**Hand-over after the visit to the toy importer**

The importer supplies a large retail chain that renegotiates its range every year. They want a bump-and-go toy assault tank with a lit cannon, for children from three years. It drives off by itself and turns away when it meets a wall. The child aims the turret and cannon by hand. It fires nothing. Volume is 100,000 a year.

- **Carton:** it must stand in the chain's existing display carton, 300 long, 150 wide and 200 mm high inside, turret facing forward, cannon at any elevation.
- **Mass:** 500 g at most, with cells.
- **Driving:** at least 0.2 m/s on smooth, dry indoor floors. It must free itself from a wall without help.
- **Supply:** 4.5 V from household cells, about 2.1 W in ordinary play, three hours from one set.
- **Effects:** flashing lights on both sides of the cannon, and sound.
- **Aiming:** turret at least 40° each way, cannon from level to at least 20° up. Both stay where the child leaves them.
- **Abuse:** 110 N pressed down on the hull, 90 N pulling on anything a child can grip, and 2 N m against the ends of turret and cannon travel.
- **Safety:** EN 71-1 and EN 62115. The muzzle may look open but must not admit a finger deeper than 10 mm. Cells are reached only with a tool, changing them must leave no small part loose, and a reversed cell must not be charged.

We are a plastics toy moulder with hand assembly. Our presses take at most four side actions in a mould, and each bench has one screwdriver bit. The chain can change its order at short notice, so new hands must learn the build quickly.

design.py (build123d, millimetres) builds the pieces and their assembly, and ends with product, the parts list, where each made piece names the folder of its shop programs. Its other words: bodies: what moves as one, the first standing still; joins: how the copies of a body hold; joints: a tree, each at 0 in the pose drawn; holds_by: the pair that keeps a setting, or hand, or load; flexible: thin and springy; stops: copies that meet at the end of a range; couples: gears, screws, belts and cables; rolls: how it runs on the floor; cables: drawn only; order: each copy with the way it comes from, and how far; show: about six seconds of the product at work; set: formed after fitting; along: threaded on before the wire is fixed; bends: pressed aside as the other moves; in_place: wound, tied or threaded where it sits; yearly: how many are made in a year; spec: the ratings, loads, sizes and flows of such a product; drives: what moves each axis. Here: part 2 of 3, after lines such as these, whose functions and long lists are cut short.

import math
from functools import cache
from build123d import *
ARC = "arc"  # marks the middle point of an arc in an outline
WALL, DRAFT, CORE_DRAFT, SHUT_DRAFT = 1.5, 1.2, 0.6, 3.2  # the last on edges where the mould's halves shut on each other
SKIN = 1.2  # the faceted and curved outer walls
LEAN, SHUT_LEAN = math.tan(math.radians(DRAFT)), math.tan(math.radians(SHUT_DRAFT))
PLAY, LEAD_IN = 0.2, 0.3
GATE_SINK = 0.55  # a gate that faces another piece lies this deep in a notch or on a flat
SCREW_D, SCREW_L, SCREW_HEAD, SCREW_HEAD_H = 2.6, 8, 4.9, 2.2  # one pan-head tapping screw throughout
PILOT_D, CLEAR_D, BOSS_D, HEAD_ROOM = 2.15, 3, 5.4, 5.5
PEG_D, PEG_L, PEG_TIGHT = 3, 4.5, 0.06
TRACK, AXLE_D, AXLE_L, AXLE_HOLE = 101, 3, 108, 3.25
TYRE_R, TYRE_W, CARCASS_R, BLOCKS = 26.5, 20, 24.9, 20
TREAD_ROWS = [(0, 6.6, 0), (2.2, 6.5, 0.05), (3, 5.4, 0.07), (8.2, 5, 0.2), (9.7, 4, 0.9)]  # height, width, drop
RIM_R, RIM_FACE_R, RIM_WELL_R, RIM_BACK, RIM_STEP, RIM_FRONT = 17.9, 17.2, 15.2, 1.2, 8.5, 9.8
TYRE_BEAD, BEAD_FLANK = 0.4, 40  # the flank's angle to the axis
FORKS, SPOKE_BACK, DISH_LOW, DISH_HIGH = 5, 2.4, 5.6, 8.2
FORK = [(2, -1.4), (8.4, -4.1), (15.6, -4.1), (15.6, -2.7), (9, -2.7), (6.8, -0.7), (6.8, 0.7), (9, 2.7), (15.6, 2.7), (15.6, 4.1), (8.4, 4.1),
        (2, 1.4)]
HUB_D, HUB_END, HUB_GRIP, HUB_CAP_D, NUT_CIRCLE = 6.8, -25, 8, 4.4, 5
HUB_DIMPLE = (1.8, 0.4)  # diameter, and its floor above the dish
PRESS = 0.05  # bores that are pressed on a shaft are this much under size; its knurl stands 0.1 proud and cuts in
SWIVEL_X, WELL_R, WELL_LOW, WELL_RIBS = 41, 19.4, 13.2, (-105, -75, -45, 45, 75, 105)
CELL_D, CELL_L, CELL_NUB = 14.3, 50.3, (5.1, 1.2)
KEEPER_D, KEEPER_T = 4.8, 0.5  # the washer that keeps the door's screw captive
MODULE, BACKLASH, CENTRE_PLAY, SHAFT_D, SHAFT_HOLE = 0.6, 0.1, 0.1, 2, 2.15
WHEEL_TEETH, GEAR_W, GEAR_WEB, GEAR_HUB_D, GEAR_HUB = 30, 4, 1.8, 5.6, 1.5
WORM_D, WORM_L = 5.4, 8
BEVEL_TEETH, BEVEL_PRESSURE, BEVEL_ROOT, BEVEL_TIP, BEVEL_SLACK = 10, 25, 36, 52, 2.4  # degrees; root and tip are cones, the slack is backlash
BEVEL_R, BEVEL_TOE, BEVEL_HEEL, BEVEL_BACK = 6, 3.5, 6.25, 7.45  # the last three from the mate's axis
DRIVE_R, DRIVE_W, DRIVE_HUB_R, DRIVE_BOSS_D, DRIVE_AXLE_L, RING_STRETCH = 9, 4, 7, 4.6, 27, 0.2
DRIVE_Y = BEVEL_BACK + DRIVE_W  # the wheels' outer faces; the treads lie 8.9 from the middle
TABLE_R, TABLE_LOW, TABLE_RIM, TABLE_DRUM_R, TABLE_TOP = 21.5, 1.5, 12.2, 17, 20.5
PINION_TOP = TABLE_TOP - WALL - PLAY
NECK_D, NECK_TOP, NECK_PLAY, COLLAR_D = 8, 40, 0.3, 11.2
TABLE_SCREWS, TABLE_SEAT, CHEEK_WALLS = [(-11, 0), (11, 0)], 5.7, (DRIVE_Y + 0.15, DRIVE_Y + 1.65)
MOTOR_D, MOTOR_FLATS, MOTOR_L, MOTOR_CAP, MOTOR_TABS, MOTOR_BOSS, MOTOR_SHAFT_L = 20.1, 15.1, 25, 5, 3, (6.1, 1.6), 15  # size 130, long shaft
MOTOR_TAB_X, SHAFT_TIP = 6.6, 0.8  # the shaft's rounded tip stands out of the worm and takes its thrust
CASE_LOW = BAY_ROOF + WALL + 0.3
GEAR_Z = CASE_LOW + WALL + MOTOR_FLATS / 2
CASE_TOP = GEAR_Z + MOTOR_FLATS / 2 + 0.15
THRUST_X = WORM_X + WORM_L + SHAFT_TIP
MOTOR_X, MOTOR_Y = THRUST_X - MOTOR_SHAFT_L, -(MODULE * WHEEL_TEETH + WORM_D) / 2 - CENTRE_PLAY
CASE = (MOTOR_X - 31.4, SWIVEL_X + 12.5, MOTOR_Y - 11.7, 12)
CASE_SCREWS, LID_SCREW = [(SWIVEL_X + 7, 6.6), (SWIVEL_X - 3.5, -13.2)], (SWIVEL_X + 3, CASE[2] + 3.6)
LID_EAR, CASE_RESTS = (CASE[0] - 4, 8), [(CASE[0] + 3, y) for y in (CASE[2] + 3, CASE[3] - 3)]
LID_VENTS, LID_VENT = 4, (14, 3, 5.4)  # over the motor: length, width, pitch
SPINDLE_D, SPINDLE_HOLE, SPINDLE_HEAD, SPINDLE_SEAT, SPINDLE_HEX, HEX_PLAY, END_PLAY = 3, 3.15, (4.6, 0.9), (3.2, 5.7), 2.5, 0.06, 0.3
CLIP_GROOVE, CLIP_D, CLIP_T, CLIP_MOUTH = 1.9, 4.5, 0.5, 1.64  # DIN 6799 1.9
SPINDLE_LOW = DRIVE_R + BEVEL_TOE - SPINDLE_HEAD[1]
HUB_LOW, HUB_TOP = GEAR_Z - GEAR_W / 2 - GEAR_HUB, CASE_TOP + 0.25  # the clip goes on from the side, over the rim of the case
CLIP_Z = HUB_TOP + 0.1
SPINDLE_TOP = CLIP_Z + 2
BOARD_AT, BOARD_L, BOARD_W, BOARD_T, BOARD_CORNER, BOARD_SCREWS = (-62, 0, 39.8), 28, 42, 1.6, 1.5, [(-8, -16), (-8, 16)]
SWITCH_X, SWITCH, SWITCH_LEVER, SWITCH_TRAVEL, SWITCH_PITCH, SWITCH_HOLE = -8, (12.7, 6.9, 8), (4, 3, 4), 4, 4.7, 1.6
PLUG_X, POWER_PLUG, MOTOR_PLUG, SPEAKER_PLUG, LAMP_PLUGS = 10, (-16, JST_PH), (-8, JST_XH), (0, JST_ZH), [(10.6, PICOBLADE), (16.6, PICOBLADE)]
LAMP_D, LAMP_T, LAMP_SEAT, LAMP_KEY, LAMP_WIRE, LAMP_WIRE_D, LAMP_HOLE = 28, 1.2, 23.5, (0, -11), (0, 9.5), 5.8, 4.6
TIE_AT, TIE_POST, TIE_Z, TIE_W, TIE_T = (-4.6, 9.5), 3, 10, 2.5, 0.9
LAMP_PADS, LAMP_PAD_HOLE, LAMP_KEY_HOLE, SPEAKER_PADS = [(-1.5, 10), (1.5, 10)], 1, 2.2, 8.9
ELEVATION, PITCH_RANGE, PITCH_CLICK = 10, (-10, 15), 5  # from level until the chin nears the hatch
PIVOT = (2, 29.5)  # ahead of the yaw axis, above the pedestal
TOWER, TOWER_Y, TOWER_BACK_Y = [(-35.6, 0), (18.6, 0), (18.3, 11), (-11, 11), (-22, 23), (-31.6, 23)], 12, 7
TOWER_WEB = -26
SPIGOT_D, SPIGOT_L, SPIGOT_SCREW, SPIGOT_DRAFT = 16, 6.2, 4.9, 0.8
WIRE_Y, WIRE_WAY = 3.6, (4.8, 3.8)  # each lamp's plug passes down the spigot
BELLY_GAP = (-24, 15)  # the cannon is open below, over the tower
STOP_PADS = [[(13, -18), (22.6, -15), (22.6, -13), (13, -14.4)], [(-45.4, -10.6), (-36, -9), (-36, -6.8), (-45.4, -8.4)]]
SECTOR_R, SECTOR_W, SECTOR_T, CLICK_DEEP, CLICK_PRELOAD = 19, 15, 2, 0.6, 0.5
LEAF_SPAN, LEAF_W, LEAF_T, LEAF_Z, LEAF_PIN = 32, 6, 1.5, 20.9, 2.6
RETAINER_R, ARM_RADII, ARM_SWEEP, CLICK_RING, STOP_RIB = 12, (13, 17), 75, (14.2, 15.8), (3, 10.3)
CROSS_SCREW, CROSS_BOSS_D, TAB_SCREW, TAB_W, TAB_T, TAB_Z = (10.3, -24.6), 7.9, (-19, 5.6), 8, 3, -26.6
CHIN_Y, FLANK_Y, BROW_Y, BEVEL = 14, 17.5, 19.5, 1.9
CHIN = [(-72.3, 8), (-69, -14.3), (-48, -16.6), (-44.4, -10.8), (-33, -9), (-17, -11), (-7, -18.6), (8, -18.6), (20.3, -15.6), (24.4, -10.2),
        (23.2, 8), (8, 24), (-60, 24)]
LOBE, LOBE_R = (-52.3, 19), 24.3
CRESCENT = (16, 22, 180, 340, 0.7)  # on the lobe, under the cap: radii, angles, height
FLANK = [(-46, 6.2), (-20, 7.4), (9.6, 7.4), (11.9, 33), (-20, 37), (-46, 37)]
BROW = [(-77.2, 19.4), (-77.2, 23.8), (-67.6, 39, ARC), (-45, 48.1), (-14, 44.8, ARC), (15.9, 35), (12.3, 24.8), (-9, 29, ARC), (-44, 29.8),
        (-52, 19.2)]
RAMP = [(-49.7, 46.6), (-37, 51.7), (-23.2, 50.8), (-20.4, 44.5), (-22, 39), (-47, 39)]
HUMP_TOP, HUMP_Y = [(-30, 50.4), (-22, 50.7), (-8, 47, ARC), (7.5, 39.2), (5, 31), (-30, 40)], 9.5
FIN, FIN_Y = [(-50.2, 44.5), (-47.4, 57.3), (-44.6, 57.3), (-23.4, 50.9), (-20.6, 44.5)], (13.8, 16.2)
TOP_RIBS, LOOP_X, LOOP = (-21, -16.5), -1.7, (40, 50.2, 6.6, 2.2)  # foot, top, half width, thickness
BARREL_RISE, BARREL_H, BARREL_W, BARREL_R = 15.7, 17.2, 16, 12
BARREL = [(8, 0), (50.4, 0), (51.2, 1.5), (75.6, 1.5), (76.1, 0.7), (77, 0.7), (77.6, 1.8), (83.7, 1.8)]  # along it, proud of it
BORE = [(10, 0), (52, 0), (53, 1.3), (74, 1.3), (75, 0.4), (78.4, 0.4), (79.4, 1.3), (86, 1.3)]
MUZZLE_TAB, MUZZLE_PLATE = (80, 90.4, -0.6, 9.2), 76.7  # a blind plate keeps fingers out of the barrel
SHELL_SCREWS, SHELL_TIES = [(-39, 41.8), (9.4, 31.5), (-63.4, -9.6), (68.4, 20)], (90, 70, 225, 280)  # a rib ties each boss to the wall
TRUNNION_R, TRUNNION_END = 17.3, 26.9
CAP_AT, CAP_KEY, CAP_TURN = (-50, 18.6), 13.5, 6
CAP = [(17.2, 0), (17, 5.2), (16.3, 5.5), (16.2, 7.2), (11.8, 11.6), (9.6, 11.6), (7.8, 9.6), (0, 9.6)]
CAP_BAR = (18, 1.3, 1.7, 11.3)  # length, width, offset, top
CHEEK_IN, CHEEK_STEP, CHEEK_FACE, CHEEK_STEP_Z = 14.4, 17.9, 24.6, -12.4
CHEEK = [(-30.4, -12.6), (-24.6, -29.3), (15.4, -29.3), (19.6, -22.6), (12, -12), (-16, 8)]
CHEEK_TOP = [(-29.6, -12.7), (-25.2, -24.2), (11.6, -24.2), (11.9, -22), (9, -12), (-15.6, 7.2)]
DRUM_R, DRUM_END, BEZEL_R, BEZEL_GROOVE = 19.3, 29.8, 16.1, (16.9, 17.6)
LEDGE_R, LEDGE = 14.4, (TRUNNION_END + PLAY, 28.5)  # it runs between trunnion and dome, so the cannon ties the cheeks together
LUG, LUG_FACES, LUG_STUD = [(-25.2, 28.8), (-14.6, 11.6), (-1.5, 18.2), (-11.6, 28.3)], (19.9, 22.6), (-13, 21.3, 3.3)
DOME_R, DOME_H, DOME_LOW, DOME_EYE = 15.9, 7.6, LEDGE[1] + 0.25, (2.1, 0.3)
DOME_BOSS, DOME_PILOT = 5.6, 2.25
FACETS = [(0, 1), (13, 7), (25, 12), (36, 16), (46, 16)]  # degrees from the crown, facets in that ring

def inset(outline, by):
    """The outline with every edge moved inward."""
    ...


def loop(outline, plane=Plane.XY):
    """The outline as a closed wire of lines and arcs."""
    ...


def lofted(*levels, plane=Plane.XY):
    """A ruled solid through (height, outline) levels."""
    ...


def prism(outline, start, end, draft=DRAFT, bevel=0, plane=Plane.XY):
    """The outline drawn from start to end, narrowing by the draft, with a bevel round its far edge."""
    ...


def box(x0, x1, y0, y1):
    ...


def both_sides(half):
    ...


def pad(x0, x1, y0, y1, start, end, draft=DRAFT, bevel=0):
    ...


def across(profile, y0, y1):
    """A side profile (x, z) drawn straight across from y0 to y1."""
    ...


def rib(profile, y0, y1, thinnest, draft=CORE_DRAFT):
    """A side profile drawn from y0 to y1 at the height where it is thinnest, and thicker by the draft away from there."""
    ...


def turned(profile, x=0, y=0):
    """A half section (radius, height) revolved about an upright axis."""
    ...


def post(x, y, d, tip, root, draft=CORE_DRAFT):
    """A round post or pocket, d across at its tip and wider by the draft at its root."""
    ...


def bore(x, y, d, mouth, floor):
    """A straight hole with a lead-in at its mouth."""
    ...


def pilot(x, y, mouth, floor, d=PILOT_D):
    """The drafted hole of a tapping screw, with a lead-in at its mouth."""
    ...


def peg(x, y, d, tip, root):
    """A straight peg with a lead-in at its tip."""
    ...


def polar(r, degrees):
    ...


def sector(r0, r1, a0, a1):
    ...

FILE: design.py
# Road wheels

def make_tyre():
    half, seat, slope = TYRE_W / 2, RIM_R + 0.1, 1 / math.tan(math.radians(BEAD_FLANK))
    crest = RIM_BACK - 0.05 - TYRE_BEAD * slope
    with BuildPart() as tyre:
        with BuildSketch(Plane.XZ):
            Polygon((CARCASS_R - 0.25, -half), (CARCASS_R, 0), (CARCASS_R - 0.2, half - 1.8), (CARCASS_R - 1.6, half - 0.5), (21, half - 0.3),
                    (20.6, half), (RIM_FACE_R + 0.5, half),
                    (RIM_FACE_R + 0.2, half - 0.4), (RIM_FACE_R + 0.15, RIM_STEP), (seat - 0.1, RIM_STEP), (seat + 0.1, RIM_BACK - 0.05 + 0.2 * slope),
                    (RIM_R - TYRE_BEAD, crest), (RIM_R - TYRE_BEAD + 0.03, crest - 0.3),
                    (seat + 0.3, -0.6), (seat + 1.3, -0.6), (seat + 1.5, RIM_STEP - 0.3), (CARCASS_R - 2.4, RIM_STEP - 0.3),
                    (CARCASS_R - 1.7, RIM_STEP - 1), (CARCASS_R - 1.45, -half), align=None)
        revolve(axis=Axis.Z)
        for way, stagger in ((1, 0), (-1, 180 / BLOCKS)):
            lug = lofted(*[(way * z, box(CARCASS_R - (3.2 if way * z > 8 else 1), TYRE_R - drop - 0.1, -w / 2, w / 2)) for z, w, drop in TREAD_ROWS])
            with PolarLocations(0, BLOCKS, start_angle=stagger):
                add(lug - post(0, 0, 2 * (CARCASS_R - 1.2), RIM_STEP, -half))
    return tyre.part


def make_rim():
    with BuildPart() as spokes:
        with PolarLocations(0, FORKS):
            add(prism(FORK, SPOKE_BACK, RIM_FRONT, CORE_DRAFT))
        add(turned([(0, SPOKE_BACK), (RIM_R, SPOKE_BACK), (RIM_R, DISH_HIGH), (RIM_WELL_R, DISH_HIGH), (9, DISH_HIGH - 0.7), (3, DISH_LOW),
                    (0, DISH_LOW)]), mode=Mode.INTERSECT)
    with BuildPart() as rim:
        with BuildSketch(Plane.XZ):
            Polygon((RIM_R, RIM_BACK), (RIM_R - 0.08, RIM_STEP), (RIM_FACE_R, RIM_STEP), (RIM_FACE_R - 0.1, RIM_FRONT), (RIM_WELL_R + 1, RIM_FRONT),
                    (RIM_WELL_R + 0.8, RIM_STEP),
                    (RIM_WELL_R + 0.1, RIM_STEP), (RIM_WELL_R, SPOKE_BACK), (RIM_WELL_R + 0.8, RIM_BACK), align=None)
        revolve(axis=Axis.Z)
        add(spokes.part)
        add(turned([(0, HUB_END), (HUB_D / 2 - 0.3, HUB_END), (HUB_D / 2, SPOKE_BACK), (HUB_D / 2 + 0.3, SPOKE_BACK),
                    (HUB_D / 2 + 0.2, DISH_LOW - 0.3), (HUB_CAP_D / 2, DISH_LOW - 0.2), (HUB_CAP_D / 2 - 0.2, DISH_LOW + 0.7), (0, DISH_LOW + 0.7)]))
        grip, floor = (AXLE_D - PRESS) / 2, (AXLE_L - TRACK) / 2  # the axle is pressed in until it bottoms
        mouth = floor - HUB_GRIP
        add(turned([(0, HUB_END), (grip + 0.7, HUB_END), (grip + 0.35, HUB_END + 0.4), (grip + 0.13, mouth - 0.4), (grip, mouth), (grip, floor),
                    (0, floor)]), mode=Mode.SUBTRACT)
        with PolarLocations(NUT_CIRCLE, FORKS):  # dummy wheel nuts
            add(post(0, 0, 2.4, DISH_LOW + 1.2, DISH_LOW))
        with Locations((0, 0, DISH_LOW + 1.2)):
            with PolarLocations(NUT_CIRCLE, FORKS):
                Cylinder(0.6, 1.6, mode=Mode.SUBTRACT)
        add(post(0, 0, HUB_DIMPLE[0], DISH_LOW + HUB_DIMPLE[1], DISH_HIGH), mode=Mode.SUBTRACT)
        add(pad(RIM_R - GATE_SINK, RIM_R + 1, -6, 6, RIM_BACK, RIM_STEP, -CORE_DRAFT), mode=Mode.SUBTRACT)  # flat for the gate
    return rim.part


def steel_shaft(d, length):
    with BuildPart() as shaft:
        Cylinder(d / 2, length, align=(Align.CENTER, Align.CENTER, Align.MIN))
        chamfer(shaft.edges().filter_by(GeomType.CIRCLE), LEAD_IN)
    return shaft.part


def make_road_axle():
    return steel_shaft(AXLE_D, AXLE_L)


# Turntable and gear train

def involute(angle):
    return math.tan(angle) - angle


def half_tooth(module, teeth, shift, r):
    """Half the angle that a 20 degree tooth spans at a radius, in radians."""
    pitch, pressure = module * teeth / 2, math.radians(20)
    thick = module * (math.pi / 2 + 2 * shift * math.tan(pressure)) - BACKLASH / 2
    return thick / 2 / pitch + involute(pressure) - involute(math.acos(min(pitch * math.cos(pressure) / r, 1)))


def gear_outline(module, teeth, shift, tip):
    pitch = module * teeth / 2
    base = pitch * math.cos(math.radians(20))
    flank = [(pitch - (1.25 - shift) * module,), (base,), ((base + tip) / 2, ARC), (tip,)]
    return [(*polar(r, 360 * k / teeth + way * math.degrees(half_tooth(module, teeth, shift, r))), *mark) for k in range(teeth) for way in (-1, 1)
            for r, *mark in flank[::-way]]


def make_worm_wheel():
    """Teeth about z = 0. It slips onto the spindle's hexagon."""
    rim, low, top = MODULE * (WHEEL_TEETH / 2 - 1.25) - WALL, HUB_LOW - GEAR_Z, HUB_TOP - GEAR_Z
    with BuildPart() as gear:
        with BuildSketch():
            add(Face(loop(gear_outline(MODULE, WHEEL_TEETH, 0, MODULE * (WHEEL_TEETH / 2 + 1)))))
        extrude(amount=GEAR_W / 2, both=True)
        add([post(0, 0, 2 * rim, way * GEAR_WEB / 2, way * GEAR_W / 2, DRAFT) for way in (1, -1)], mode=Mode.SUBTRACT)
        add([post(0, 0, GEAR_HUB_D - 0.2, end, 0) for end in (low, top)])
        with BuildSketch():
            RegularPolygon((SPINDLE_HEX + HEX_PLAY) / 2, 6, major_radius=False)
        extrude(amount=top, both=True, mode=Mode.SUBTRACT)
        add(turned([(0, low), (SPINDLE_D / 2 + 0.1, low), (SPINDLE_HEX / 2 - 0.1, low + 0.45), (0, low + 0.45)]), mode=Mode.SUBTRACT)  # lead-in
        add(pad(-0.8, 0.8, 0, GEAR_HUB_D, top - GATE_SINK, top, -DRAFT), mode=Mode.SUBTRACT)  # notch for the gate
    return gear.part


def bevel_outline(z):
    """The teeth of a mitre gear, cut square at z from its apex; their flanks are spherical involutes."""
    base = math.asin(math.sin(math.pi / 4) * math.cos(math.radians(BEVEL_PRESSURE)))
    unwound = lambda cone: math.acos(math.cos(cone) / math.cos(base)) / math.sin(base) - math.acos(math.tan(base) / math.tan(cone))
    half = lambda cone: 90 / BEVEL_TEETH - BEVEL_SLACK / 4 + math.degrees(unwound(math.pi / 4) - unwound(math.radians(cone)))
    foot = math.degrees(base) + 1
    middle = (foot + BEVEL_TIP) / 2
    flank = [(BEVEL_ROOT, half(foot) + 0.6), (foot, half(foot)), (middle, half(middle), ARC), (BEVEL_TIP, half(BEVEL_TIP))]
    return [(*polar(z * math.tan(math.radians(cone)), 360 * k / BEVEL_TEETH + way * angle), *mark) for k in range(BEVEL_TEETH) for way in (-1, 1)
            for cone, angle, *mark in flank[::-way]]


@cache
def bevel_gear():
    """z is the distance from the mate's axis. The teeth run into a disc at their heel."""
    with BuildPart() as gear:
        add(lofted(*[(z, bevel_outline(z)) for z in (BEVEL_TOE, BEVEL_HEEL)]))
        add(post(0, 0, 2 * BEVEL_R, BEVEL_HEEL, BEVEL_TOE, -CORE_DRAFT), mode=Mode.INTERSECT)
        with Locations((0, 0, BEVEL_HEEL)):
            Cylinder(BEVEL_R + 0.1, BEVEL_BACK - BEVEL_HEEL, align=(Align.CENTER, Align.CENTER, Align.MIN))
    return gear.part


def make_pinion():
    """Pressed down onto the spindle's head."""
    with BuildPart() as pinion:
        add(bevel_gear())
        add(post(0, 0, GEAR_HUB_D, PINION_TOP - DRIVE_R, BEVEL_BACK))
        add(bore(0, 0, SPINDLE_SEAT[0] - PRESS, BEVEL_TOE, PINION_TOP - DRIVE_R), mode=Mode.SUBTRACT)
    return pinion.part


def make_crown():
    with BuildPart() as gear:
        add(bevel_gear())
        add(bore(0, 0, SHAFT_D - PRESS, BEVEL_TOE, BEVEL_BACK), mode=Mode.SUBTRACT)
    return gear.part


def make_worm():
    """Single start, right hand."""
    lead, r, slope = math.pi * MODULE, WORM_D / 2, math.tan(math.radians(20))
    half = lambda at: lead / 4 + BACKLASH * 0.7 + (at - r) * slope
    low, high = r - 1.25 * MODULE, r + MODULE + 0.1
    groove = Solid.sweep(Face(loop([(low, -half(low)), (high, -half(high)), (high, half(high)), (low, half(low))], Plane.XZ)),
                         Wire([Edge.make_helix(lead, lead, r)]), is_frenet=True)
    with BuildPart() as worm:
        Cylinder(r + MODULE, WORM_L, align=(Align.CENTER, Align.CENTER, Align.MIN), rotation=(0, 0, 40))
        for turn in range(-3, 3):
            add(groove.translate((0, 0, WORM_L / 2 + (turn - 0.25) * lead)), mode=Mode.SUBTRACT)
        add(bore(0, 0, SHAFT_D - PRESS, 0, WORM_L), mode=Mode.SUBTRACT)
    return worm.part


def spindle_profile():
    """Its half section as headed, at its height over the floor: head, pinion seat, journal, the round of the hexagon, tip."""
    (head, thick), (seat, long), r, tip = SPINDLE_HEAD, SPINDLE_SEAT, SPINDLE_D / 2, SPINDLE_HEX / 2
    under = SPINDLE_LOW + thick
    return [(0, SPINDLE_LOW), (head / 2 - LEAD_IN, SPINDLE_LOW), (head / 2, SPINDLE_LOW + LEAD_IN), (head / 2, under), (seat / 2, under),
            (seat / 2, under + long), (r, under + long + LEAD_IN), (r, HUB_TOP - 0.9), (tip, HUB_TOP - 0.4), (tip, SPINDLE_TOP - LEAD_IN),
            (tip - LEAD_IN, SPINDLE_TOP), (0, SPINDLE_TOP)]


def make_spindle():
    with BuildPart() as spindle:
        with BuildSketch(Plane.XZ):
            Polygon(*spindle_profile(), align=None)
        revolve(axis=Axis.Z)
        with BuildSketch(Plane.XY.offset(HUB_LOW)):
            Circle(SPINDLE_D)
            RegularPolygon(SPINDLE_HEX / 2, 6, major_radius=False, mode=Mode.SUBTRACT)
        extrude(amount=HUB_TOP - 0.5 - HUB_LOW, mode=Mode.SUBTRACT)
        add(turned(box(CLIP_GROOVE / 2, SPINDLE_D, CLIP_Z - 0.05, CLIP_Z + CLIP_T)), mode=Mode.SUBTRACT)
    return spindle.part


def make_drive_axle():
    return steel_shaft(SHAFT_D, DRIVE_AXLE_L)


def make_drive_wheel():
    """z runs inward from its outer face."""
    r, hub = DRIVE_HUB_R, DRIVE_BOSS_D / 2
    with BuildPart() as wheel:
        with BuildSketch(Plane.XZ):
            Polygon((0, 0), (hub, 0), (hub + 0.3, 0.3), (r + 0.8, 0.3), (r + 0.75, 1.1), (r + 0.02, 1.1), (r - 0.02, DRIVE_W - LEAD_IN),
                    (r - LEAD_IN, DRIVE_W), (r - 1.2, DRIVE_W), (r - 1.3, 1.6), (hub + 0.1, 1.6), (hub, DRIVE_W), (0, DRIVE_W), align=None)
        revolve(axis=Axis.Z)
        add(bore(0, 0, SHAFT_D - PRESS, DRIVE_W, 0), mode=Mode.SUBTRACT)
    return wheel.part


def make_grip_ring():
    with BuildPart() as ring:
        with BuildSketch(Plane.XZ):
            Polygon(*box(DRIVE_HUB_R - RING_STRETCH, DRIVE_R, 1.1, DRIVE_W), align=None)
            fillet(vertices().group_by(Axis.X)[-1], 0.6)
        revolve(axis=Axis.Z)
    return ring.part


def make_turntable():
    """About the swivel's axis, at its height over the floor."""
    r, drum, roof = TABLE_R, TABLE_DRUM_R, TABLE_TOP - WALL
    with BuildPart() as table:
        with BuildSketch(Plane.XZ):
            Polygon((r - 0.4, TABLE_LOW), (r, TABLE_LOW + 0.4), (r - 0.2, TABLE_RIM - 1.6), (r - 1.6, TABLE_RIM), (drum, TABLE_RIM),
                    (drum - 0.2, TABLE_TOP - 0.6), (drum - 0.8, TABLE_TOP - 0.2), (COLLAR_D / 2 + 0.5, TABLE_TOP - 0.2),
                    (COLLAR_D / 2 + 0.3, TABLE_TOP),
                    (NECK_D / 2, TABLE_TOP), (NECK_D / 2 - 0.19, NECK_TOP - 0.4), (NECK_D / 2 - 0.55, NECK_TOP), (2.5, NECK_TOP),
                    (2.3, TABLE_TOP + 1.2), (0, TABLE_TOP + 1.2), (0, roof), (drum - 0.2 - SKIN, roof),
                    (drum - SKIN, TABLE_RIM - SKIN), (r - 2.1, TABLE_RIM - SKIN), (r - 0.2 - SKIN, TABLE_RIM - 2.1), (r - SKIN, TABLE_LOW),
                    align=None)
        revolve(axis=Axis.Z)
        for side in (1, -1):  # bearings of the drive axle
            add(rib([(-4, DRIVE_R - 1.2), (4, DRIVE_R - 1.2), (4.3, roof + 0.5), (-4.3, roof + 0.5)],
                    *sorted(side * y for y in CHEEK_WALLS), DRIVE_R - 1.2))
            add(pad(-0.5, 0.5, *sorted((side * (CHEEK_WALLS[1] - 0.5), side * (drum - 0.8))), TABLE_RIM - SKIN, roof + 0.5, -CORE_DRAFT))  # web
        half = SHAFT_HOLE / 2
        add(across([(-half - LEAD_IN, DRIVE_R - 1.2), (half + LEAD_IN, DRIVE_R - 1.2), (half, DRIVE_R - 0.8), (half, DRIVE_R - 0.05),
                    (0, DRIVE_R + half - 0.05, ARC), (-half, DRIVE_R - 0.05), (-half, DRIVE_R - 0.8)], -drum, drum), mode=Mode.SUBTRACT)
        add([post(x, y, BOSS_D, TABLE_SEAT, roof + 0.5) for x, y in TABLE_SCREWS])
        add([pilot(x, y, TABLE_SEAT, roof) for x, y in TABLE_SCREWS], mode=Mode.SUBTRACT)
        add(bore(0, 0, SPINDLE_HOLE, roof, NECK_TOP), mode=Mode.SUBTRACT)
    return table.part


def make_turntable_cover():
    top = TABLE_LOW + 1.3
    with BuildPart() as cover:
        add(turned([(0, TABLE_LOW), (TABLE_R - SKIN - PLAY, TABLE_LOW), (TABLE_R - SKIN - PLAY, top - LEAD_IN),
                    (TABLE_R - SKIN - PLAY - LEAD_IN, top), (0, top)]))
        for side in (1, -1):  # keeps the axle in its bearings
            add(pad(-3, 3, *sorted(side * y for y in CHEEK_WALLS), top, DRIVE_R - 1.3))
        add([post(x, y, HEAD_ROOM + 2.6, TABLE_SEAT, top) for x, y in TABLE_SCREWS])
        for x, y in TABLE_SCREWS:
            add([post(x, y, HEAD_ROOM, TABLE_SEAT - WALL, TABLE_LOW), bore(x, y, CLEAR_D, TABLE_SEAT - WALL, TABLE_SEAT)], mode=Mode.SUBTRACT)
        add(pad(-3, 3, BEVEL_TOE, BEVEL_BACK, top, top - 0.4), mode=Mode.SUBTRACT)  # room under the crown gear
        with BuildSketch(Plane.XY.offset(TABLE_LOW)):
            with Locations([(0, side * (DRIVE_Y - DRIVE_W / 2 - 0.15)) for side in (1, -1)]):
                RectangleRounded(14.6, DRIVE_W + 0.4, 0.5)
        extrude(amount=top - TABLE_LOW, mode=Mode.SUBTRACT)
    return cover.part


def make_gearbox():
    """In the product's frame."""
    x0, x1, y0, y1 = CASE
    floor, seat, rear = CASE_LOW + WALL, HUB_LOW - END_PLAY, MOTOR_X - MOTOR_L
    with BuildPart() as case:
        add(pad(x0, x1, y0, y1, CASE_LOW, CASE_TOP, CORE_DRAFT))
        add(pad(x0 + WALL, x1 - WALL, y0 + WALL, y1 - WALL, floor, CASE_TOP, -0.55), mode=Mode.SUBTRACT)
        # motor cradle, and the thrust face for the shaft's tip with its buttress
        add(pad(MOTOR_X + 0.1, MOTOR_X + 1.6, y0 + 1, MOTOR_Y + 4.4, floor, GEAR_Z + 2, CORE_DRAFT))
        r = MOTOR_BOSS[0] / 2 + 0.05
        add(prism([(MOTOR_Y - r - 0.4, GEAR_Z + 2), (MOTOR_Y - r, GEAR_Z), (MOTOR_Y, GEAR_Z - r, ARC), (MOTOR_Y + r, GEAR_Z),
                   (MOTOR_Y + r + 0.4, GEAR_Z + 2)], MOTOR_X, MOTOR_X + 2, 0, plane=Plane.YZ), mode=Mode.SUBTRACT)
        for side in (1, -1):
            add(pad(x0 + 1, rear - 0.15, MOTOR_Y + side * 4.3 - 0.65, MOTOR_Y + side * 4.3 + 0.65, floor, GEAR_Z - 2.5, CORE_DRAFT))
        add(pad(rear + MOTOR_CAP, rear + MOTOR_CAP + 4, MOTOR_Y + MOTOR_D / 2 + 0.05, MOTOR_Y + MOTOR_D / 2 + 1.55, floor, GEAR_Z + 2, CORE_DRAFT))
        add(pad(THRUST_X + 0.05, THRUST_X + 1.75, MOTOR_Y - 2.2, MOTOR_Y + 2.2, floor, GEAR_Z + 2.5, CORE_DRAFT))
        add(pad(THRUST_X + 1, x1 - 1, MOTOR_Y - 0.6, MOTOR_Y + 0.6, floor, GEAR_Z + 1.5, CORE_DRAFT))
        # collar of the swivel, bearing of the spindle
        add(post(SWIVEL_X, 0, COLLAR_D - 0.4, TABLE_TOP, CASE_LOW))
        add([post(SWIVEL_X, 0, NECK_D + NECK_PLAY - 0.42, CASE_LOW, TABLE_TOP),
             bore(SWIVEL_X, 0, NECK_D + NECK_PLAY - 0.06, TABLE_TOP, TABLE_TOP + 1)], mode=Mode.SUBTRACT)
        add([post(SWIVEL_X, 0, GEAR_HUB_D + 0.4, seat, floor), post(*LID_SCREW, BOSS_D, CASE_TOP, floor)])
        add([bore(SWIVEL_X, 0, SPINDLE_HOLE, CASE_LOW, seat), pilot(*LID_SCREW, CASE_TOP, floor)], mode=Mode.SUBTRACT)
        with Locations([(x, y, floor) for x, y in CASE_SCREWS]):
            Hole(CLEAR_D / 2, WALL)
        for side in (1, -1):  # ways for the motor's leads
            y = MOTOR_Y + side * 0.33 * MOTOR_D
            add(prism([(y - 1.2, GEAR_Z - 1.5), (y + 1.2, GEAR_Z - 1.5), (y + 1.7, CASE_TOP), (y - 1.7, CASE_TOP)], x0 - 1, x0 + 2, 0,
                      plane=Plane.YZ), mode=Mode.SUBTRACT)
    return case.part


def make_gearbox_lid():
    x0, x1, y0, y1 = CASE
    length, width, pitch = LID_VENT
    rim = WALL
    with BuildPart() as lid:
        ear_x, ear_y = LID_EAR  # the ear is screwed to a post of the tub, and holds the motor's end down
        outline = [(x0, y0), (x1, y0), (x1, y1), (ear_x, y1), (ear_x - (y1 - ear_y), ear_y, ARC), (ear_x, 2 * ear_y - y1), (x0, 2 * ear_y - y1)]
        add(prism(outline, CASE_TOP, CASE_TOP + WALL, bevel=0.4))
        for x, y, dx, dy in ((x1 - rim, y1 - rim, -1, -1), (x0 + rim, y1 - rim, 1, -1), (x1 - rim, y0 + rim, -1, 1)):  # corner pilots
            add(prism([(x, y), (x + 3.5 * dx, y), (x + 3.5 * dx, y + 1.1 * dy), (x + 1.1 * dx, y + 1.1 * dy), (x + 1.1 * dx, y + 3.5 * dy),
                       (x, y + 3.5 * dy)], CASE_TOP, CASE_TOP - 1.6, bevel=LEAD_IN))
        with BuildSketch(Plane.XY.offset(CASE_TOP)):
            with Locations((SWIVEL_X, 0)):
                Circle(GEAR_HUB_D / 2 + 0.6)  # room for the worm wheel's hub and the clip
            with Locations((MOTOR_X - MOTOR_L / 2 + 1, MOTOR_Y)):
                with GridLocations(pitch, 0, LID_VENTS, 1):
                    SlotOverall(length, width, rotation=90)
            with Locations(LID_SCREW, LID_EAR):
                Circle(CLEAR_D / 2)
        extrude(amount=WALL, mode=Mode.SUBTRACT)
    return lid.part


# Turret

def on_base(point):
    """A point given from the pivot, as seen from the foot of the yaw axis."""
    return point[0] + PIVOT[0], point[1] + PIVOT[1]


def tower_form(wall=0):
    plan = inset(both_sides([(TOWER[1][0] + 1, TOWER_Y), (TOWER[0][0] + 7, TOWER_Y), (TOWER[0][0] - 0.2, TOWER_BACK_Y)]), wall)
    profile = inset([(x, z - 2 * wall * (z == 0)) for x, z in TOWER], wall)
    return lofted((0, plan), (30, [(x + 6 * (x < 0), y) for x, y in inset(plan, 30 * LEAN)])) & across(profile, -20, 20)


def base_notches():
    """Ways through the tower's sides for the bosses and tabs of the cheeks."""
    (cross_x, cross_z), (tab_x, tab_z) = on_base(CROSS_SCREW), on_base((TAB_SCREW[0], TAB_Z))
    tab, ways = TAB_W / 2 + PLAY, []
    for side, top in ((1, BOSS_D / 2 + 0.15), (-1, CROSS_BOSS_D / 2 + 0.05)):  # each cheek's boss bears against the top of its notch
        r = top + 0.15
        notches = ([(cross_x - r - 0.35, 0), (cross_x + r + 0.35, 0), (cross_x + r, cross_z + 0.1), (cross_x, cross_z + top, ARC),
                    (cross_x - r, cross_z + 0.1)],
                   [(tab_x - tab - 0.3, 0), (tab_x + tab + 0.3, 0), (tab_x + tab, tab_z + TAB_T + PLAY), (tab_x - tab, tab_z + TAB_T + PLAY)])
        ways += [rib(notch, *sorted((side * (TOWER_Y - 2.4), side * (TOWER_Y + 0.2))), 10, SHUT_DRAFT) for notch in notches]
    return ways

def make_turret_base():
    """From the foot of the yaw axis."""
    roof, (tab_x, tab_z) = TOWER[2][1], on_base((TAB_SCREW[0], TAB_Z))
    tab_bosses = [(tab_x, side * TAB_SCREW[1]) for side in (1, -1)]
    spigot_bosses = [(side * SPIGOT_SCREW, 0) for side in (1, -1)]
    spigot = post(0, 0, SPIGOT_D - 0.2, -SPIGOT_L, roof - 1, SPIGOT_DRAFT) - post(0, 0, SPIGOT_D - 2 * WALL - 0.3, roof, -SPIGOT_L)
    with BuildPart() as room:
        add(tower_form(WALL))
        add([post(x, y, BOSS_D, tab_z + TAB_T, 30) for x, y in tab_bosses], mode=Mode.SUBTRACT)
        add(pad(TOWER_WEB - 0.45, TOWER_WEB + 0.45, -TOWER_Y, TOWER_Y, 0.5, 30, -CORE_DRAFT), mode=Mode.SUBTRACT)  # braces the tail
    with BuildPart() as base:
        add(tower_form())
        add(room.part, mode=Mode.SUBTRACT)
        add(spigot)
        add([post(x, y, BOSS_D, -SPIGOT_L, roof - 1) for x, y in spigot_bosses])
        half, r = STOP_RIB[0] / 2, STOP_RIB[1]
        with PolarLocations(0, 2, start_angle=90):  # the stops of the yaw, tied to the tower's sides
            end = math.sqrt(r * r - half * half)
            add(prism([(SPIGOT_D / 2 - 1, -half), (end, -half), (r, 0, ARC), (end, half), (SPIGOT_D / 2 - 1, half)], 0, PLAY + 0.2 - SPIGOT_L,
                      CORE_DRAFT))
            add(pad(SPIGOT_D / 2 - 1, TOWER_Y - 1, -half, half, 0, roof - 1, -CORE_DRAFT) & tower_form(WALL / 2))
        add([pilot(x, y, -SPIGOT_L, roof - WALL) for x, y in spigot_bosses], mode=Mode.SUBTRACT)
        add([pilot(x, y, tab_z + TAB_T, roof + 3) for x, y in tab_bosses], mode=Mode.SUBTRACT)
        # toothed sector for the click leaf
        edge = math.degrees(math.asin(SECTOR_W / 2 / SECTOR_R))
        middle, flank = 90 + sum(PITCH_RANGE) / 2, 0.46 * PITCH_CLICK
        top = [polar(SECTOR_R, middle - edge)]
        for click in range(PITCH_RANGE[0], PITCH_RANGE[1] + 1, PITCH_CLICK):
            top += [polar(SECTOR_R, 90 + click - flank), polar(SECTOR_R - CLICK_DEEP, 90 + click), polar(SECTOR_R, 90 + click + flank)]
        top = [on_base(point) for point in (*top, polar(SECTOR_R, middle + edge))]
        add(rib([(top[0][0] + 2, roof - 0.5), *top, (top[-1][0] - 2, roof - 0.5)], -SECTOR_T / 2, SECTOR_T / 2, PIVOT[1] + SECTOR_R))
        with BuildSketch(Plane.XY.offset(roof)):
            with Locations((0, WIRE_Y), (0, -WIRE_Y)):
                RectangleRounded(*WIRE_WAY, 0.6)
        extrude(amount=-WALL - 0.5, mode=Mode.SUBTRACT)
        add(base_notches(), mode=Mode.SUBTRACT)
    return base.part


def make_retainer():
    """Its top face at z = 0: it holds the turret down, and its two sprung arms click under the pedestal."""
    r0, r1 = ARM_RADII
    with BuildPart() as retainer:
        with BuildSketch():
            Circle(RETAINER_R)
            for nose in (90, 270):
                add(Face(loop(sector(r0, r1, nose - ARM_SWEEP, nose + 7))))
                add(Face(loop(sector(RETAINER_R - 1, r1, nose - ARM_SWEEP - 22, nose - ARM_SWEEP))))
            RectangleRounded(WIRE_WAY[0], 2 * WIRE_Y + WIRE_WAY[1], 0.6, mode=Mode.SUBTRACT)
            with Locations((SPIGOT_SCREW, 0), (-SPIGOT_SCREW, 0)):
                Circle(CLEAR_D / 2, mode=Mode.SUBTRACT)
        extrude(amount=-WALL)
        high = 1 + CLICK_DEEP + CLICK_PRELOAD
        with PolarLocations(0, 2, start_angle=90):
            add(prism([(-0.9, 0), (0.9, 0), (0.8, high - 0.8), (0.15, high - 0.15), (-0.15, high - 0.15), (-0.8, high - 0.8)], r0 + 0.4, r1 - 0.4, 0,
                      plane=Plane.YZ))
    return retainer.part


def make_click_leaf():
    """Its eyes turn freely on two pegs, so that it bends as a simple beam."""
    with BuildPart() as leaf:
        with BuildSketch():
            with Locations((0, LEAF_Z)):
                Rectangle(LEAF_SPAN, LEAF_T)
            tip = SECTOR_R - CLICK_DEEP - CLICK_PRELOAD
            Polygon((0.15, tip + 0.15), (0.8, tip + 0.8), (1, LEAF_Z), (-1, LEAF_Z), (-0.8, tip + 0.8), (-0.15, tip + 0.15), align=None)
            with Locations((LEAF_SPAN / 2, LEAF_Z), (-LEAF_SPAN / 2, LEAF_Z)):
                Circle(LEAF_PIN / 2 + 1.4)
        extrude(amount=LEAF_W / 2, taper=CORE_DRAFT)
        add([bore(side * LEAF_SPAN / 2, LEAF_Z, LEAF_PIN + PLAY, LEAF_W / 2, 0) for side in (1, -1)], mode=Mode.SUBTRACT)
        add(prism([(tip, LEAF_W / 2 - 1.8), (tip + 0.9, LEAF_W / 2), (tip, LEAF_W / 2)], -2, 2, 0, plane=Plane.YZ), mode=Mode.SUBTRACT)  # lead-in
        mirror(about=Plane.XY)
    return leaf.part


def barrel_form(stations, wall=0):
    """Half of the barrel, a rounded square along its axis; with a wall, its bore."""
    sections = []
    for along, proud in stations:
        h, w, r = (size + proud - wall for size in (BARREL_H, BARREL_W, BARREL_R))
        slope = math.radians(2)
        middle = h - r / math.cos(slope) - (w - r) * math.tan(slope)
        side = [(h, 0), (middle + r * math.cos(slope), w - r + r * math.sin(slope)), (middle + r * math.sqrt(0.5), w - r + r * math.sqrt(0.5), ARC),
                (middle, w)]
        sections.append((along, [(BARREL_RISE + way * u, *rest) for way in (1, -1) for u, *rest in side[::way]]))
    return lofted(*sections, plane=Plane.YZ).rotate(Axis.Z, ELEVATION)


def muzzle_lean():
    """All that lies ahead of the muzzle's end, which leans back toward the sides."""
    return pad(BARREL[-1][0], 110, -20, 50, 0, 30, -SHUT_DRAFT).rotate(Axis.Z, ELEVATION)


def disc(x, y, r, top, bevel):
    return turned([(0, 0), (r, 0), (r - (top - bevel) * LEAN, top - bevel), (r - top * LEAN - bevel, top), (0, top)], x, y)


@cache
def cannon_form(wall=0):
    """The outside of half the cannon, or with a wall the room in it."""
    bevel = BEVEL - 0.6 * wall
    with BuildPart() as form:
        add(prism(inset(BROW, wall), 0, BROW_Y - wall, bevel=bevel))
        add(prism(inset(CHIN, wall), 0, CHIN_Y - wall, bevel=0.8 - wall / 3))
        add(prism(inset(FLANK, wall), 0, FLANK_Y - wall, bevel=0.8 - wall / 3))
        add(disc(*LOBE, LOBE_R - wall, FLANK_Y - wall, bevel))
        add(prism(inset(HUMP_TOP, wall), 0, HUMP_Y - wall, bevel=bevel))
        ramp_foot = [(x + 0.6 * (k in (2, 3)), y) for k, (x, y) in enumerate(inset(RAMP, FIN_Y[0] * LEAN))]  # only its front is formed by the cavity
        add(prism(inset(RAMP, wall + 0.3), 0, FIN_Y[0] - 0.6) if wall else lofted((0, ramp_foot), (FIN_Y[0], RAMP)))  # between the fins
        add(barrel_form(BORE, wall) if wall else barrel_form(BARREL) - muzzle_lean())
        add(post(0, 0, 2 * (TRUNNION_R - wall), FLANK_Y - wall, 0, DRAFT))
    return form.part


def muzzle_tab():
    """A wedge that points forward from the side of the muzzle."""
    s0, s1, h0, h1 = MUZZLE_TAB
    side = BARREL_W + BARREL[-1][1]
    return lofted(*[(along, [(BARREL_RISE + h0 + less, side - thick), (BARREL_RISE + h1 - less, side - thick),
                             (BARREL_RISE + h1 - less - 0.1, side - 0.3), (BARREL_RISE + h0 + less + 0.1, side - 0.3)])
                    for along, less, thick in ((s0, 0, 3.6), (BARREL[-1][0], 0.1, 4.4), (s1, 0.5, 1.8))], plane=Plane.YZ).rotate(Axis.Z, ELEVATION)


def muzzle_shadow():
    """The open end of the muzzle, and the room behind its tab."""
    s0, s1, h0, h1 = MUZZLE_TAB
    behind = pad(s0 - 0.5, s1 + 0.9, BARREL_RISE + h0 - 0.8, BARREL_RISE + h1 + 0.8, 0, BARREL_W + 0.6, SHUT_DRAFT)
    return barrel_form(BORE[-2:], WALL / 2) - muzzle_lean() + behind.rotate(Axis.Z, ELEVATION)


def hoop(less, half_thick, draft=DRAFT):
    """Half of the loop on the cannon's back, or with less, of its eye."""
    foot, top, half, _ = LOOP
    outline = [(foot, 0), (top - less, 0), (top - less - 0.2, half - 2.6 - less / 2), (top - 2.2 - less * 0.7, half - 0.6 - less),
               (foot, half + 0.4 - less)]
    return prism(outline, LOOP_X - half_thick, LOOP_X + half_thick, 0, plane=Plane.YZ) & pad(LOOP_X - half_thick, LOOP_X + half_thick, foot - 1,
            top + 1, 0, half + 1, draft)


def loop_window():
    return hoop(LOOP[3] * 0.8, LOOP[3], SHUT_DRAFT)


def belly_opening():
    """The way in for the turret base; its two ends are the stops of the pitch."""
    tower = [(x - PIVOT[0], z - PIVOT[1]) for x, z in TOWER]
    with BuildPart() as opening:
        for pitch, touch in zip(PITCH_RANGE, (TOWER_Y, TOWER_BACK_Y)):
            add(prism(inset(tower, -touch * SHUT_LEAN), 0, TOWER_Y + 0.45, SHUT_DRAFT).rotate(Axis.Z, -pitch))
        add(pad(*BELLY_GAP, -PIVOT[1], -5, 0, TOWER_Y + 0.45, SHUT_DRAFT))
    return opening.part


def shell_face(x, y):
    """Height of the cannon's outside over a point."""
    return max(point.Z for point, _ in cannon_form().find_intersection_points(Axis((x, y, 0), (0, 0, 1))))


@cache
def shell():
    """What the two shells of the cannon have in common."""
    with BuildPart() as room:
        add(cannon_form(SKIN))
        add(pad(MUZZLE_PLATE - 0.5, MUZZLE_PLATE + 0.5, -10, 45, 0, 20, -CORE_DRAFT).rotate(Axis.Z, ELEVATION), mode=Mode.SUBTRACT)
        add(post(*CAP_AT, 2 * (CAP[0][0] + 0.2 + WALL), FLANK_Y - WALL, BROW_Y), mode=Mode.SUBTRACT)
        add(post(0, 0, 2 * TRUNNION_R + 6, FLANK_Y - WALL, BROW_Y), mode=Mode.SUBTRACT)  # thicker under the trunnion
        add([prism(outline, CHIN_Y, 0, CORE_DRAFT) for outline in STOP_PADS], mode=Mode.SUBTRACT)
        for side in (1, -1):  # seats of the click leaf
            add(post(side * LEAF_SPAN / 2, LEAF_Z, 3.8, LEAF_W / 2 + PLAY, BROW_Y), mode=Mode.SUBTRACT)
    with BuildPart() as half_shell:
        add(cannon_form())
        add(prism(FIN, *FIN_Y, bevel=0.5))
        add(prism(sector(*CRESCENT[:4]), FLANK_Y - 0.5, FLANK_Y + CRESCENT[4], bevel=0.5).translate((*LOBE, 0)))
        for x in TOP_RIBS:
            add(prism(box(x - 1.2, x + 1.2, 46, 50.9 - (x - TOP_RIBS[0]) * 0.2), 0, HUMP_Y + 1, bevel=0.9))
        add(hoop(0, LOOP[3] / 2) - loop_window())
        add(room.part, mode=Mode.SUBTRACT)
        add([pad(2.2, 11, -0.7, 0.7, 0, BROW_Y - 1, -CORE_DRAFT).moved(Location((x, y, 0), turn)) & cannon_form(WALL / 2)
             for (x, y), turn in zip(SHELL_SCREWS, SHELL_TIES)])
        add(muzzle_tab())
        add(belly_opening(), mode=Mode.SUBTRACT)
        add([peg(side * LEAF_SPAN / 2, LEAF_Z, LEAF_PIN, 0.3, LEAF_W / 2 + PLAY) for side in (1, -1)])
        add(post(*TIE_AT, TIE_POST - 0.06, TIE_Z - 1, FLANK_Y - 1))
        # seat of the breech cap
        add(post(*CAP_AT, 2 * (CAP[0][0] + 0.2), FLANK_Y, BROW_Y + 1), mode=Mode.SUBTRACT)
        with Locations((*CAP_AT, FLANK_Y)):
            Hole(CLEAR_D / 2, WALL)
            with Locations(polar(CAP_KEY, CAP_TURN - 90)):
                Hole(PEG_D / 2 + 0.15, WALL)
        # hollow trunnion, with the seat of the lamp board
        add(turned([(TRUNNION_R, FLANK_Y), (TRUNNION_R - 0.16, TRUNNION_END - 0.4), (TRUNNION_R - 0.45, TRUNNION_END),
                    (TRUNNION_R - 1.4, TRUNNION_END), (TRUNNION_R - WALL, FLANK_Y)]))
        with PolarLocations(0, 4, start_angle=45):  # ribs that carry the dome's post
            add(pad(BOSS_D / 2, TRUNNION_R - 0.8, -0.6, 0.6, FLANK_Y, LAMP_SEAT - 1, CORE_DRAFT))
        add([post(0, 0, HEAD_ROOM + 2.4, LAMP_SEAT, FLANK_Y), post(0, 0, LAMP_HOLE - PLAY, LAMP_SEAT + LAMP_T - PLAY, LAMP_SEAT),
             post(*LAMP_KEY, 3.4, LAMP_SEAT, FLANK_Y), peg(*LAMP_KEY, 1.8, LAMP_SEAT + LAMP_T + 0.6, LAMP_SEAT)])
        add([post(0, 0, HEAD_ROOM - 0.2, LAMP_SEAT - WALL, FLANK_Y - WALL), bore(0, 0, CLEAR_D, LAMP_SEAT - WALL, LAMP_SEAT + LAMP_T)],
            mode=Mode.SUBTRACT)
        with Locations((*LAMP_WIRE, FLANK_Y)):
            Hole(LAMP_WIRE_D / 2, 2 * WALL)
    return half_shell.part


def make_right_shell():
    with BuildPart() as right:
        add(shell())
        x, y = SHELL_SCREWS[2]
        add(pad(x - 3.2, x + 3.2, y - 8, y, 0, CHIN_Y, -CORE_DRAFT) & cannon_form(SKIN / 2))  # joins the lowest screw's tube to the chin
        for x, y in SHELL_SCREWS:
            add(post(x, y, HEAD_ROOM + 2.4, 0, BROW_Y) & cannon_form() - post(*CAP_AT, 2 * (CAP[0][0] + 0.2), FLANK_Y, BROW_Y + 1))
            add([post(x, y, HEAD_ROOM - 0.2, 2 * WALL, BROW_Y), bore(x, y, CLEAR_D, 2 * WALL, 0), bore(x, y, BOSS_D + PLAY, 0, WALL)],
                mode=Mode.SUBTRACT)
    return right.part


def make_left_shell():
    with BuildPart() as left:
        add(shell())
        for x, y in SHELL_SCREWS:
            add([post(x, y, BOSS_D, 0, BROW_Y) & cannon_form(), peg(x, y, BOSS_D, -WALL, 0)])
            add(pilot(x, y, -WALL, shell_face(x, y) - WALL - 0.8), mode=Mode.SUBTRACT)
        mirror(about=Plane.XY, mode=Mode.REPLACE)
    return left.part


def make_cap():
    length, width, offset, top = CAP_BAR
    floor = CAP[-1][1]
    with BuildPart() as cap:
        with BuildSketch(Plane.XZ):
            Polygon(*CAP, (0, floor - WALL), (CAP[-2][0] + 0.6, floor - WALL), (CAP[-3][0] + 0.6, CAP[-3][1] - WALL),
                    (CAP[4][0] - 0.6, CAP[4][1] - WALL), (CAP[3][0] - WALL, CAP[3][1] - 0.6), (CAP[0][0] - WALL, 0), align=None)
        revolve(axis=Axis.Z)
        with Locations((0, offset), (0, -offset)):
            add(pad(-length / 2, length / 2, -width / 2, width / 2, floor - 0.5, top, bevel=0.3))
        add(post(0, 0, BOSS_D, 0, floor - 1))
        add(pilot(0, 0, 0, floor - WALL), mode=Mode.SUBTRACT)
        add([pad(-PEG_D / 2 - 0.1, PEG_D / 2 + 0.1, 0.7 - CAP[0][0], PEG_D / 2 + 0.1 - CAP_KEY, 0, floor, -CORE_DRAFT) & turned([(0, 0), *CAP]),
             peg(0, -CAP_KEY, PEG_D, -WALL, 0)])  # key against turning
    return cap.part


@cache
def cheek_form(wall=0):
    with BuildPart() as form:
        add(lofted((CHEEK_IN, inset(CHEEK, wall)), (20.4 - wall / 2, inset(CHEEK, wall + 0.15)), (CHEEK_FACE - wall, inset(CHEEK_TOP, wall * 0.7))))
        if wall:
            add(post(0, 0, 2 * TRUNNION_R + PLAY, LEDGE[0], CHEEK_IN))
        else:
            add(turned([(0, CHEEK_IN), (DRUM_R, CHEEK_IN), (DRUM_R - 0.25, DRUM_END - 1), (DRUM_R - 1, DRUM_END), (0, DRUM_END)]))
    return form.part


def cheek_relief():
    """Room for the cannon's flank behind the upper part of the cheek."""
    return lofted((CHEEK_IN - 1, box(-60, 60, CHEEK_STEP_Z - 0.4, 60)), (CHEEK_STEP, box(-60, 60, CHEEK_STEP_Z, 60)))


@cache
def cheek():
    """What the two cheeks have in common."""
    x, y, r = LUG_STUD
    tab_x, tab_y = TAB_SCREW
    with BuildPart() as room:
        add(cheek_form(WALL))
        add(post(0, 0, 2 * DRUM_R - 0.6, CHEEK_STEP - 1, CHEEK_FACE) - post(0, 0, 2 * TRUNNION_R + PLAY, LEDGE[0], CHEEK_IN),
            mode=Mode.SUBTRACT)
    with BuildPart() as side:
        add(cheek_form())
        add(prism(LUG, *LUG_FACES, bevel=1) - prism(inset(LUG, 1.8), LUG_FACES[1], LUG_FACES[1] - 0.3))  # with a sunk field
        add(turned([(0, LUG_FACES[1] - 1), (r, LUG_FACES[1] - 1), (r - 0.1, LUG_FACES[1] + 0.7), (r - 0.7, LUG_FACES[1] + 0.7),
                    (r - 0.9, LUG_FACES[1] + 0.3), (0, LUG_FACES[1] + 0.3)], x, y))
        with Locations(Location((x, y, LUG_FACES[1] + 0.3), 55)):
            Box(2 * r - 2.4, 0.8, 0.8, mode=Mode.SUBTRACT)  # dummy screw slot
        add(room.part, mode=Mode.SUBTRACT)
        add(cheek_relief(), mode=Mode.SUBTRACT)
        add([post(0, 0, 2 * BEZEL_R, LEDGE[1], DRUM_END), post(0, 0, 2 * LEDGE_R, *LEDGE), turned(box(*BEZEL_GROOVE, DRUM_END - 0.3, DRUM_END))],
            mode=Mode.SUBTRACT)
        tab = lofted((tab_y - 4, box(tab_x - TAB_W / 2 + 0.2, tab_x + TAB_W / 2 - 0.2, TAB_Z + 0.05, TAB_Z + TAB_T - 0.05)),
                     (CHEEK_FACE, box(tab_x - TAB_W / 2, tab_x + TAB_W / 2, TAB_Z - 0.2, TAB_Z + TAB_T + 0.2)))
        gussets = [lofted(*[(z, box(tab_x + at - half, tab_x + at + half, TAB_Z + 1, TAB_Z + TAB_T + high))
                            for z, half, high in ((TOWER_Y, 0.7, -0.1), (CHEEK_FACE, 0.85, 11))]) for at in (-2.4, 2.4)]
        add((tab + gussets) & (cheek_form() + pad(-40, 0, -29, -18, 0, CHEEK_IN + 0.1, 0)))
        add(Solid.make_cylinder(CLEAR_D / 2, TAB_T + 2, Plane((tab_x, TAB_Z - 1, tab_y), z_dir=(0, 1, 0))), mode=Mode.SUBTRACT)
    return side.part


def cross_boss(d, tip):
    x, y = CROSS_SCREW
    web = pad(x - 0.45 * d, x + 0.45 * d, CHEEK[1][1] + 1, y, CHEEK_IN, CHEEK_FACE, -CORE_DRAFT)  # ties it to the lower wall
    return (post(x, y, d, tip, CHEEK_FACE) + web) & (cheek_form() + pad(0, 20, -32, -18, tip, CHEEK_IN + 0.1, 0))


def make_right_cheek():
    with BuildPart() as right:
        add(cheek())
        add(cross_boss(CROSS_BOSS_D - 0.2, 0))
        add([post(*CROSS_SCREW, HEAD_ROOM - 0.3, 2 * WALL, CHEEK_FACE), bore(*CROSS_SCREW, CLEAR_D, 2 * WALL, 0),
             bore(*CROSS_SCREW, BOSS_D + PLAY, 0, WALL)], mode=Mode.SUBTRACT)
    return right.part


def make_left_cheek():
    with BuildPart() as left:
        add(cheek())
        add([cross_boss(BOSS_D, 0), peg(*CROSS_SCREW, BOSS_D, -WALL, 0)])
        add(pilot(*CROSS_SCREW, -WALL, 18), mode=Mode.SUBTRACT)
        mirror(about=Plane.XY, mode=Mode.REPLACE)
    return left.part


def make_dome():
    """From its rim; rings of flat facets are cut on a ball. A screw from inside the cannon draws its boss down on the lamp board."""
    shoulder, foot = DRUM_END - DOME_LOW, LAMP_SEAT + LAMP_T - DOME_LOW
    ball = (DOME_R ** 2 + DOME_H ** 2) / (2 * DOME_H)
    centre = shoulder + DOME_H - ball
    with BuildPart() as dome:
        add(turned([(0, 0), (DOME_R, 0), (DOME_R - 0.1, shoulder + 1), (DOME_R - 4, shoulder + DOME_H), (0, shoulder + DOME_H + 1)]))
        for ring, (tilt, count) in enumerate(FACETS):
            for k in range(count):
                with Locations(Pos(0, 0, centre) * Rot(0, 0, (k + ring % 2 / 2) * 360 / count) * Rot(0, tilt, 0) * Pos(0, 0, ball - 0.15)):
                    Box(30, 30, 8, align=(Align.CENTER, Align.CENTER, Align.MIN), mode=Mode.SUBTRACT)
        inner, edge = ball - 1.8, DOME_R - 1.4
        spring = math.degrees(math.acos(edge / inner))
        lift = lambda point: (point[0], point[1] + centre)
        add(turned([(0, 0), (edge + 0.1, 0), lift(polar(inner, spring)), (*lift(polar(inner, 65)), ARC), (0, centre + inner)]), mode=Mode.SUBTRACT)
        add(post(0, 0, DOME_BOSS, foot, centre + inner + 0.3))
        add([pilot(0, 0, foot, centre + inner - 0.3, DOME_PILOT), post(0, 0, 2 * DOME_EYE[0], shoulder + DOME_H - 0.15 - DOME_EYE[1], shoulder + DOME_H)],
            mode=Mode.SUBTRACT)
    return dome.part


# Boards, bare

def switch_pins():
    return [(SWITCH_X, k * SWITCH_PITCH) for k in (-1, 0, 1)]


def make_main_board():
    with BuildPart() as board:
        with BuildSketch():
            RectangleRounded(BOARD_L, BOARD_W, BOARD_CORNER)
            with Locations(BOARD_SCREWS):
                Circle(CLEAR_D / 2, mode=Mode.SUBTRACT)
            with Locations(switch_pins()):
                Circle(SWITCH_HOLE / 2, mode=Mode.SUBTRACT)
            for y, series in (POWER_PLUG, MOTOR_PLUG, SPEAKER_PLUG, *LAMP_PLUGS):
                with Locations(plug_pins(y, series)):
                    Circle(series[-1] / 2, mode=Mode.SUBTRACT)
        extrude(amount=BOARD_T)
    return board.part


def make_lamp_board():
    with BuildPart() as board:
        with BuildSketch():
            Circle(LAMP_D / 2)
            Circle(LAMP_HOLE / 2, mode=Mode.SUBTRACT)
            with Locations(LAMP_KEY):
                Circle(LAMP_KEY_HOLE / 2, mode=Mode.SUBTRACT)
            with Locations(LAMP_PADS):
                Circle(LAMP_PAD_HOLE / 2, mode=Mode.SUBTRACT)
        extrude(amount=LAMP_T)
    return board.part


# Bought parts

LOW, HIGH = (Align.CENTER, Align.CENTER, Align.MIN), (Align.CENTER, Align.CENTER, Align.MAX)


def make_screw():
    r, head = SCREW_D / 2, SCREW_HEAD / 2
    with BuildPart() as screw:
        with BuildSketch(Plane.XZ):
            Polygon((0, -SCREW_L), (0.25, -SCREW_L), (r, 0.8 * SCREW_D - SCREW_L), (r, 0), (head, 0), (head, 1.25), (1.65, SCREW_HEAD_H),
                    (0, SCREW_HEAD_H), align=None)
        revolve(axis=Axis.Z)
        with Locations((0, 0, SCREW_HEAD_H)):
            for turn in (0, 90):
                Box(2.6, 0.6, 1.2, align=HIGH, rotation=(0, 0, turn), mode=Mode.SUBTRACT)  # cross recess
    return screw.part


def make_screw_keeper():
    """Drawn as the screw's thread has opened it."""
    with BuildPart() as keeper:
        Cylinder(KEEPER_D / 2, KEEPER_T, align=HIGH)
        Hole(SCREW_D / 2)
    return keeper.part


def make_spindle_clip():
    """Its mouth is toward +x."""
    with BuildPart() as clip:
        with BuildSketch():
            Circle(CLIP_D / 2)
            Circle(CLIP_GROOVE / 2, mode=Mode.SUBTRACT)
            Rectangle(CLIP_D, CLIP_MOUTH, align=(Align.MIN, Align.CENTER), mode=Mode.SUBTRACT)
        extrude(amount=CLIP_T)
    return clip.part


def make_cell():
    nub, high = CELL_NUB
    with BuildPart() as cell:
        Cylinder(CELL_D / 2, CELL_L - high, align=LOW)
        chamfer(cell.edges().filter_by(GeomType.CIRCLE), 0.4)
        Cylinder(nub / 2, CELL_L, align=LOW)
    return cell.part


def make_motor():
    with BuildPart() as motor:
        for less, top, length in ((0, 0, MOTOR_L - MOTOR_CAP), (1, MOTOR_CAP - MOTOR_L, MOTOR_CAP)):  # can, end cap
            with BuildSketch(Plane.XY.offset(top)):
                Circle((MOTOR_D - less) / 2)
                Rectangle(MOTOR_D + 1, MOTOR_FLATS - less, mode=Mode.INTERSECT)
            extrude(amount=-length)
        Cylinder(MOTOR_BOSS[0] / 2, MOTOR_BOSS[1], align=LOW)
        Cylinder(SHAFT_D / 2 + 0.02, 2 * MOTOR_BOSS[1] + 2, mode=Mode.SUBTRACT)
        with Locations((0, 0, -MOTOR_L)):
            Cylinder(MOTOR_BOSS[0] / 2, MOTOR_TABS / 2, align=HIGH)
            with Locations((-MOTOR_TAB_X, 0), (MOTOR_TAB_X, 0)):
                Box(0.4, 2, MOTOR_TABS, align=HIGH)
    return motor.part


def make_motor_shaft():
    inside = MOTOR_BOSS[1] + 0.9
    with BuildPart() as shaft:
        with Locations((0, 0, -inside)):
            Cylinder(SHAFT_D / 2, MOTOR_SHAFT_L + inside, align=LOW)
        fillet(shaft.edges().group_by(Axis.Z)[-1], 0.5)
    return shaft.part


def make_capacitor():
    """A ceramic disc whose leads reach the motor's two terminals."""
    reach = MOTOR_TAB_X - 0.2
    with BuildPart() as capacitor:
        with Locations((0, 3.4)):
            Cylinder(2, 1.4)
        for side in (1, -1):
            with BuildSketch():
                Polygon((side * reach, -0.6), (side * reach, 0.6), (side, 3), (side * 0.7, 2.5), (side * (reach - 0.5), 0.2),
                        (side * (reach - 0.5), -0.6), align=None)
            extrude(amount=0.25, both=True)
    return capacitor.part


def make_switch():
    length, width, high = SWITCH
    with BuildPart() as body:
        Box(length, width, high, align=LOW)
        with Locations((0, 0, high)):
            Box(SWITCH_LEVER[0] + SWITCH_TRAVEL + 0.2, SWITCH_LEVER[1] + 0.2, 2, mode=Mode.SUBTRACT)
        with Locations([(k * SWITCH_PITCH, 0) for k in (-1, 0, 1)]):
            Box(1.2, 0.4, 3.2, align=HIGH)
    return body.part


def make_switch_lever():
    with BuildPart() as lever:
        with Locations((-SWITCH_TRAVEL / 2, 0, SWITCH[2] - 0.95)):
            Box(*SWITCH_LEVER[:2], SWITCH_LEVER[2] + 0.95, align=LOW)
    return lever.part


def plug_pins(y, series):
    return [(PLUG_X, y + way * series[0] / 2) for way in (-1, 1)]


def socket(series):
    """A top-entry header, with its keyway."""
    pitch, length, width, high, offset, hole = series
    with BuildPart() as header:
        with Locations((offset, 0)):
            Box(width, length, high, align=LOW)
            with Locations((0, 0, 1.5)):
                Box(width - 1, length - 1, high, align=LOW, mode=Mode.SUBTRACT)
                with Locations((-width / 2, 0)):
                    Box(1.5, pitch, high, align=LOW, mode=Mode.SUBTRACT)
        with Locations((0, -pitch / 2), (0, pitch / 2)):
            Box(0.64 * hole, 0.64 * hole, 3.4, align=HIGH)
    return header.part


def plug(series):
    pitch, length, width, high, offset, _ = series
    with BuildPart() as housing:
        with Locations((offset, 0, 1.5)):
            Box(width - 0.96, length - 0.96, high, align=LOW)
            with Locations((0.45 - width / 2, 0)):
                Box(0.8, pitch - 0.2, high, align=LOW)  # key
            with Locations((0, 0, high - 1.4)):
                Box(width, length - 0.1, 1.4, align=LOW)
    return housing.part


def make_power_socket():
    return socket(POWER_PLUG[1])


def make_power_plug():
    return plug(POWER_PLUG[1])


def make_motor_socket():
    return socket(MOTOR_PLUG[1])


def make_motor_plug():
    return plug(MOTOR_PLUG[1])


def make_speaker_socket():
    return socket(SPEAKER_PLUG[1])


def make_speaker_plug():
    return plug(SPEAKER_PLUG[1])


def make_lamp_socket():
    return socket(LAMP_PLUGS[0][1])


def make_lamp_plug():
    return plug(LAMP_PLUGS[0][1])


def make_cable_tie():
    """Drawn tight round its post and two leads, about the post's axis."""
    with BuildPart() as tie:
        with BuildSketch():
            with Locations((0.9, 0)):
                SlotOverall(TIE_POST + 1.8 + 2 * TIE_T, TIE_POST + 2 * TIE_T)
                SlotOverall(TIE_POST + 1.8, TIE_POST, mode=Mode.SUBTRACT)
        extrude(amount=TIE_W)
        with Locations((-TIE_POST / 2 - 2, 0, TIE_W / 2)):
            Box(3.4, 4, 4)  # head
    return tie.part
